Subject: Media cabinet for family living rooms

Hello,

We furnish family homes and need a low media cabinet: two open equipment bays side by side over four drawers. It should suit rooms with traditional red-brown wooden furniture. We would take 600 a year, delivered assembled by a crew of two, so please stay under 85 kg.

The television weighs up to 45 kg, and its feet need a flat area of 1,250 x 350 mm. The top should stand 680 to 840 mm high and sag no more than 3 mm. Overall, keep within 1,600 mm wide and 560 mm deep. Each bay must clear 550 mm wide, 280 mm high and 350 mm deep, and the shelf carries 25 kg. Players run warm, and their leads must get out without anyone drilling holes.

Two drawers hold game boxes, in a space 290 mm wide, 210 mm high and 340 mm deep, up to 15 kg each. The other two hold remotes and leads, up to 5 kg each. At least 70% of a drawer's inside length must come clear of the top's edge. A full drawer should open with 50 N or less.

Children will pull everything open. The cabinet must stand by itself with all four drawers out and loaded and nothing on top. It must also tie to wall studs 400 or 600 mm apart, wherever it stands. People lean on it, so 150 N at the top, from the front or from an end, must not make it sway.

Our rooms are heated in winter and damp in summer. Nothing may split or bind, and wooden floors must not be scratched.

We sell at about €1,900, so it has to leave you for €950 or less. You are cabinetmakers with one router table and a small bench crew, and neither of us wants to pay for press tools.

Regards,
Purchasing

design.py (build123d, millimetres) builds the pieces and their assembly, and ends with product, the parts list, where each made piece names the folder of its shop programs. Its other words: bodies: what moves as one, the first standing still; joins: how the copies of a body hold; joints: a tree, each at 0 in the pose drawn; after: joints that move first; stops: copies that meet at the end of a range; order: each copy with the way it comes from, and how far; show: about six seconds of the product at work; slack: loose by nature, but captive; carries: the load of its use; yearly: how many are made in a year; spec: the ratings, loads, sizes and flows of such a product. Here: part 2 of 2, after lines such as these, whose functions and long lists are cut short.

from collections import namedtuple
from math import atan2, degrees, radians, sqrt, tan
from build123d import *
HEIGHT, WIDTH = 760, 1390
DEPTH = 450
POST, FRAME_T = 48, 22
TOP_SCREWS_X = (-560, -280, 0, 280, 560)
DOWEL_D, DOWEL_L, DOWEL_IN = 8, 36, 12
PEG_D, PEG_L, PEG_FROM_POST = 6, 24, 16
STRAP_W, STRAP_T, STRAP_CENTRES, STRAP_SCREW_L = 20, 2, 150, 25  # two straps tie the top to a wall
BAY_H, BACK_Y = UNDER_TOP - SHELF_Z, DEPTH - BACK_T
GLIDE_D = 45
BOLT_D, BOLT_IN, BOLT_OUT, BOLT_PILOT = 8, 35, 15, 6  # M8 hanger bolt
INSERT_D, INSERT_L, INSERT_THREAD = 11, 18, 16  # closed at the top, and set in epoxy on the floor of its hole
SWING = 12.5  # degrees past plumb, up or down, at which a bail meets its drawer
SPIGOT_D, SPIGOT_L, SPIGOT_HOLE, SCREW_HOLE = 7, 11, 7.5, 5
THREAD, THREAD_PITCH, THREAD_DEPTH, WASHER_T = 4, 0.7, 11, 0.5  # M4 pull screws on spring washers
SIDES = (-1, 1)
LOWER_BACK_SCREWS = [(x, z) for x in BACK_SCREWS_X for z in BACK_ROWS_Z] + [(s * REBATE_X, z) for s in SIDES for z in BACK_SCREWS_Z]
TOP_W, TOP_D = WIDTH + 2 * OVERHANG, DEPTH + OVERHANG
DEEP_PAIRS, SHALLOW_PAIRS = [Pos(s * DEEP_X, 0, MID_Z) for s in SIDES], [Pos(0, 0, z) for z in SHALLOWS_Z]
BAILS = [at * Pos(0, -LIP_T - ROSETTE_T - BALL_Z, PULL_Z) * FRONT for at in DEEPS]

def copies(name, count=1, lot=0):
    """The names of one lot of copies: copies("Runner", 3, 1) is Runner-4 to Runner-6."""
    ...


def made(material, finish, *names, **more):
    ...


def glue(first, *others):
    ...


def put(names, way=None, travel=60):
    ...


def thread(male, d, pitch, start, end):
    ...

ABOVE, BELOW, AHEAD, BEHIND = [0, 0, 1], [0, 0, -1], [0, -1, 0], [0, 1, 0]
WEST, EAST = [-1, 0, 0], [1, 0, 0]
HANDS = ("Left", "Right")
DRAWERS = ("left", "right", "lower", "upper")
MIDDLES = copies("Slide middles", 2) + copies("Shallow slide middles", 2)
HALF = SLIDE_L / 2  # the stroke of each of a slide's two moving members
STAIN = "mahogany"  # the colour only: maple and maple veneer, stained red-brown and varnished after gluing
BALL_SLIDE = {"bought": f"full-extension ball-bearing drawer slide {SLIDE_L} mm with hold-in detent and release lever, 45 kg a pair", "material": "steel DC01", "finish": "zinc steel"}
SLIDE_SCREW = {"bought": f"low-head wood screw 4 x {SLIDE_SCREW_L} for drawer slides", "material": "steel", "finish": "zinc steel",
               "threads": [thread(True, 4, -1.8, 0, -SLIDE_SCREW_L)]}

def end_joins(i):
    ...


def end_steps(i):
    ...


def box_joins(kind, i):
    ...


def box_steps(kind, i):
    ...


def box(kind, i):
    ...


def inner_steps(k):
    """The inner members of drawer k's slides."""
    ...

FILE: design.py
def hanging_steps(k):
    """The rest of its slides go into the case, and the drawer is pushed home."""
    return [put(copies("Slide outer", 2, k) + [MIDDLES[k]], AHEAD, DEPTH),
            put(copies("Slide screw", 3, 2 * k), EAST, 30), put(copies("Slide screw", 3, 2 * k + 1), WEST, 30),
            put(f"@{DRAWERS[k]} drawer", AHEAD, DEPTH)]

def deep_body(i):
    return box("Deep", i) + copies("Drawer screw", 6, i) + [c for name in ("Slide inner", "Rosette", "Pull post", "Spring washer", "Pull screw") for c in copies(name, 2, i)]


def shallow_body(i):
    return box("Shallow", i) + copies("Drawer screw", 6, i + 2) + copies("Slide inner", 2, i + 2) + [f"Knob-{i + 1}", f"Knob screw-{i + 1}", f"Spring washer-{i + 5}"]


def deep_steps(i):
    posts = copies("Pull post", 2, i)
    return [{"group": f"pull {i + 1}", "steps": [put(f"Bail-{i + 1}"), put(posts[0], WEST, 20), put(posts[1], EAST, 20)]},
            {"group": f"{DRAWERS[i]} drawer", "steps": [
                *box_steps("Deep", i), put(copies("Rosette", 2, i), AHEAD), put(f"@pull {i + 1}", AHEAD),
                put(copies("Spring washer", 2, i), BEHIND, 20), put(copies("Pull screw", 2, i), BEHIND, 30), *inner_steps(i)]},
            *hanging_steps(i)]


def shallow_steps(i):
    return [{"group": f"{DRAWERS[i + 2]} drawer", "steps": [
                *box_steps("Shallow", i), put(f"Knob-{i + 1}", AHEAD),
                put(f"Spring washer-{i + 5}", BEHIND, 20), put(f"Knob screw-{i + 1}", BEHIND, 40), *inner_steps(i + 2)]},
            *hanging_steps(i + 2)]


def foot_steps(n):
    return [{"group": f"foot {n}", "steps": [put(f"Foot-{n}"), put(f"Hanger bolt-{n}", ABOVE), put(f"Glide-{n}", BELOW)]},
            put(f"@foot {n}", BELOW)]  # screwed into its insert


def drawer_slide(name, on, at):
    return {"name": name, "type": "slide", "on": on, "moves": name, "at": list(at.position), "axis": AHEAD, "range": [0, HALF]}


def drawn_out(**shares):
    """Both joints of each named drawer, at a share of its stroke."""
    return {f"{name} {member}": share * HALF for name, share in shares.items() for member in ("slides", "drawer")}


product = {
    "name": "Hardwood media console with four drawers",
    "yearly": 600,
    "pieces": {
        **made("maple", STAIN, "Top", "Divider", "Foot", "X bar", "Upright", "Deep front", "Shallow front", "Back stile",
               *[f"{hand} {row} post" for hand in HANDS for row in ("front", "rear")],
               *[f"{name} rail" for name in ("Top", "Waist", "Middle", "Bottom", "Rear waist", "Rear bottom", "End top", "End waist", "End bottom", "Back top", "Back bottom")],
               *[f"{where} {level} moulding" for where in ("Front", *HANDS) for level in ("waist", "base")]),
        **made("plywood", STAIN, "Shelf", "End panel", "Upper back"),
        **made("maple", "maple", "Slide bearer", "Deep side", "Deep back", "Shallow side", "Shallow back"),
        **made("plywood", "maple", "Floor", "Deep bottom", "Shallow bottom"),
        **made("MDF", STAIN, "Lower back"), **made("MDF", "maple", "Partition"),  # both maple-veneered
        **made("brass CC754S", "brass", "Bail", "Rosette"),
        **made("brass CC754S", "brass", "Knob", threads=[thread(False, THREAD, THREAD_PITCH, 0, THREAD_DEPTH)]),
        **made("brass C360", "brass", "Pull post", threads=[thread(False, THREAD, THREAD_PITCH, -SPIGOT_L, THREAD_DEPTH - SPIGOT_L)]),
        "Slide outer": BALL_SLIDE, "Slide middles": BALL_SLIDE, "Shallow slide middles": BALL_SLIDE, "Slide inner": BALL_SLIDE,
        "Brace dowel": {"bought": f"fluted dowel {PEG_D} x {PEG_L}", "material": "beech", "finish": "beech"},
        "Divider dowel": {"bought": f"fluted dowel {DOWEL_D} x {DOWEL_L}", "material": "beech", "finish": "beech"},
        "Hanger bolt": {"bought": f"hanger bolt M{BOLT_D} x {BOLT_IN + BOLT_OUT}", "material": "steel", "finish": "zinc steel",
                        "threads": [thread(True, BOLT_D, -3, 0, BOLT_IN), thread(True, BOLT_D, 1.25, BOLT_IN, BOLT_IN + BOLT_OUT)]},
        "Insert": {"bought": f"knurled blind bond-in insert M{BOLT_D} x {INSERT_L}", "material": "steel", "finish": "zinc steel",
                   "threads": [thread(False, BOLT_D, 1.25, 0, INSERT_THREAD)]},
        "Glide": {"bought": f"self-adhesive furniture glide {GLIDE_D} mm", "material": "PA6", "finish": "brown plastic"},
        "Wall strap": {"bought": f"anti-tip kit, 90 kg: nylon strap {STRAP_W} x {STRAP_CENTRES} with eyelets, packed with its wall screw 5 x 60, washer and plug",
                       "material": "fabric", "finish": "black fabric"},
        "Top screw": {"bought": "WOOD 4x40"},
        "Frame screw": {"bought": "WOOD 4x35"}, "Back screw": {"bought": "WOOD 4x25"},
        "Slot screw": {"bought": "TAPPING 4.2x32"}, "Strap screw": {"bought": f"TAPPING 4.2x{STRAP_SCREW_L}"},
        "Slide screw": SLIDE_SCREW, "Drawer screw": SLIDE_SCREW,
        "Pull screw": {"bought": "ISO7045 M4x20"}, "Knob screw": {"bought": "ISO7045 M4x30"}, "Spring washer": {"bought": "DIN137 M4"},
        "Wide washer": {"bought": "large washer ISO 7093 M4", "material": "steel", "finish": "zinc steel"},
    },
    "bodies": {
        "case": ["Shelf-1"],
        **{f"{name} slides": [middles] for name, middles in zip(DRAWERS, MIDDLES)},
        "left drawer": deep_body(0), "left bail": ["Bail-1"], "right drawer": deep_body(1), "right bail": ["Bail-2"],
        "lower drawer": shallow_body(0), "upper drawer": shallow_body(1),
    },
    "joins": [
        *end_joins(0), *end_joins(1),
        *glue("Shelf-1", "Waist rail-1", "Rear waist rail-1", "Front waist moulding-1", "Divider dowel-1"),
        *glue("Floor-1", "Bottom rail-1", "Rear bottom rail-1"), *glue("Bottom rail-1", "Front base moulding-1"),
        *glue("Divider-1", *copies("Divider dowel", 4)),
        *glue("Upper back-1", "Back bottom rail-1", "Back top rail-1", "Back stile-1", "Back stile-2"),
        *[[f"Glide-{n}", f"Foot-{n}", "glue"] for n in (1, 2, 3, 4)],
        *[join for kind in ("Deep", "Shallow") for i in (0, 1) for join in box_joins(kind, i)],
    ],
    "joints": [
        *[joint for name, at in zip(DRAWERS, DEEP_PAIRS + SHALLOW_PAIRS) for joint in (
            drawer_slide(f"{name} slides", "case", at),
            {**drawer_slide(f"{name} drawer", f"{name} slides", at), "after": {f"{name} slides": HALF}})],
        *[{"name": f"{name} bail", "type": "hinge", "on": f"{name} drawer", "moves": f"{name} bail", "at": list(at.position), "axis": WEST,
           "range": [-SWING, 180 + SWING], "slack": True} for name, at in zip(DRAWERS, BAILS)],
    ],

    "stops": [
        *[stop for n, name in enumerate(DRAWERS[:2], 1) for stop in (
            {"joint": f"{name} slides", "at": 0, "between": [f"Deep front-{n}", "Bottom rail-1"]},
            *[{"joint": f"{name} bail", "at": angle, "between": [f"Bail-{n}", f"Deep front-{n}"]} for angle in (-SWING, 180 + SWING)])],
        *[{"joint": f"{name} slides", "at": 0, "between": [f"Shallow front-{n}", "Middle rail-1"]} for n, name in enumerate(DRAWERS[2:], 1)],
    ],

    "order": [
        end_steps(0), end_steps(1),
        {"group": "uprights", "steps": [put("Middle rail-1"), put("Upright-1", WEST), put("Upright-2", EAST)]},
        {"group": "framed back", "steps": [put("Upper back-1"), put("Back bottom rail-1", BELOW), put("Back top rail-1", ABOVE), put("Back stile-1", EAST), put("Back stile-2", WEST)]},
        put("Bottom rail-1"), put("@uprights", ABOVE), put("Waist rail-1", ABOVE), put("Floor-1", BEHIND), put("Rear bottom rail-1", BEHIND),
        put(copies("Partition", 2), ABOVE, BAY_H),
        put("Shelf-1", ABOVE), put("Rear waist rail-1", BEHIND),
        put("@Left end", WEST), put("Top rail-1", EAST), put("@Right end", EAST),
        put(copies("Divider dowel", 2), ABOVE), put("Divider-1", ABOVE), put(copies("Divider dowel", 2, 1), ABOVE),
        put("@framed back", BEHIND), put(copies("Frame screw", 8), BEHIND),
        put(["Front waist moulding-1", "Front base moulding-1"], AHEAD),
        put(["Left waist moulding-1", "Left base moulding-1"], WEST), put(["Right waist moulding-1", "Right base moulding-1"], EAST),
        put("Top-1", ABOVE), put(copies("Top screw", len(TOP_SCREWS_X)), BELOW, 45),
        *[{"put": copies(name, 2, i), "path": [[0, 0, -45], [-s * POST, 0, 0]]} for name in ("Wide washer", "Slot screw") for i, s in enumerate(SIDES)],
        *deep_steps(0), *deep_steps(1), *shallow_steps(0), *shallow_steps(1),
        put("Lower back-1", BEHIND), put(copies("Back screw", len(LOWER_BACK_SCREWS)), BEHIND),
        put(copies("Wall strap", 2), BEHIND), put(copies("Wide washer", 2, 2), BEHIND), put(copies("Strap screw", 2), BEHIND),
        *[step for n in (1, 2, 3, 4) for step in foot_steps(n)],
    ],
    "show": [
        {"move": {"left bail": 70, "right bail": 70}, "seconds": 0.6},
        {"move": drawn_out(left=1, right=0.5), "seconds": 1.5},
        {"move": {"left bail": 0, "right bail": 0, **drawn_out(lower=1, upper=0.5)}, "seconds": 1.5},
        {"move": drawn_out(lower=0, upper=0), "seconds": 1.2},
        {"move": drawn_out(left=0, right=0), "seconds": 1.2},
    ],
    "carries": [{"on": ["Top-1"], "newtons": 500}, {"on": ["Shelf-1"], "newtons": 300},
                *[{"on": [name], "newtons": 200} for name in copies("Deep bottom", 2)],
                *[{"on": [name], "newtons": 70} for name in copies("Shallow bottom", 2)]],
    "spec": {"size": [TOP_W, 506, HEIGHT], "grams": 74000,
             "loads": [*[{"on": name, "newtons": 150, "way": AHEAD} for name in ("Bail-1", "Knob-1")], {"joint": "lower drawer", "newtons": 150}]},
}
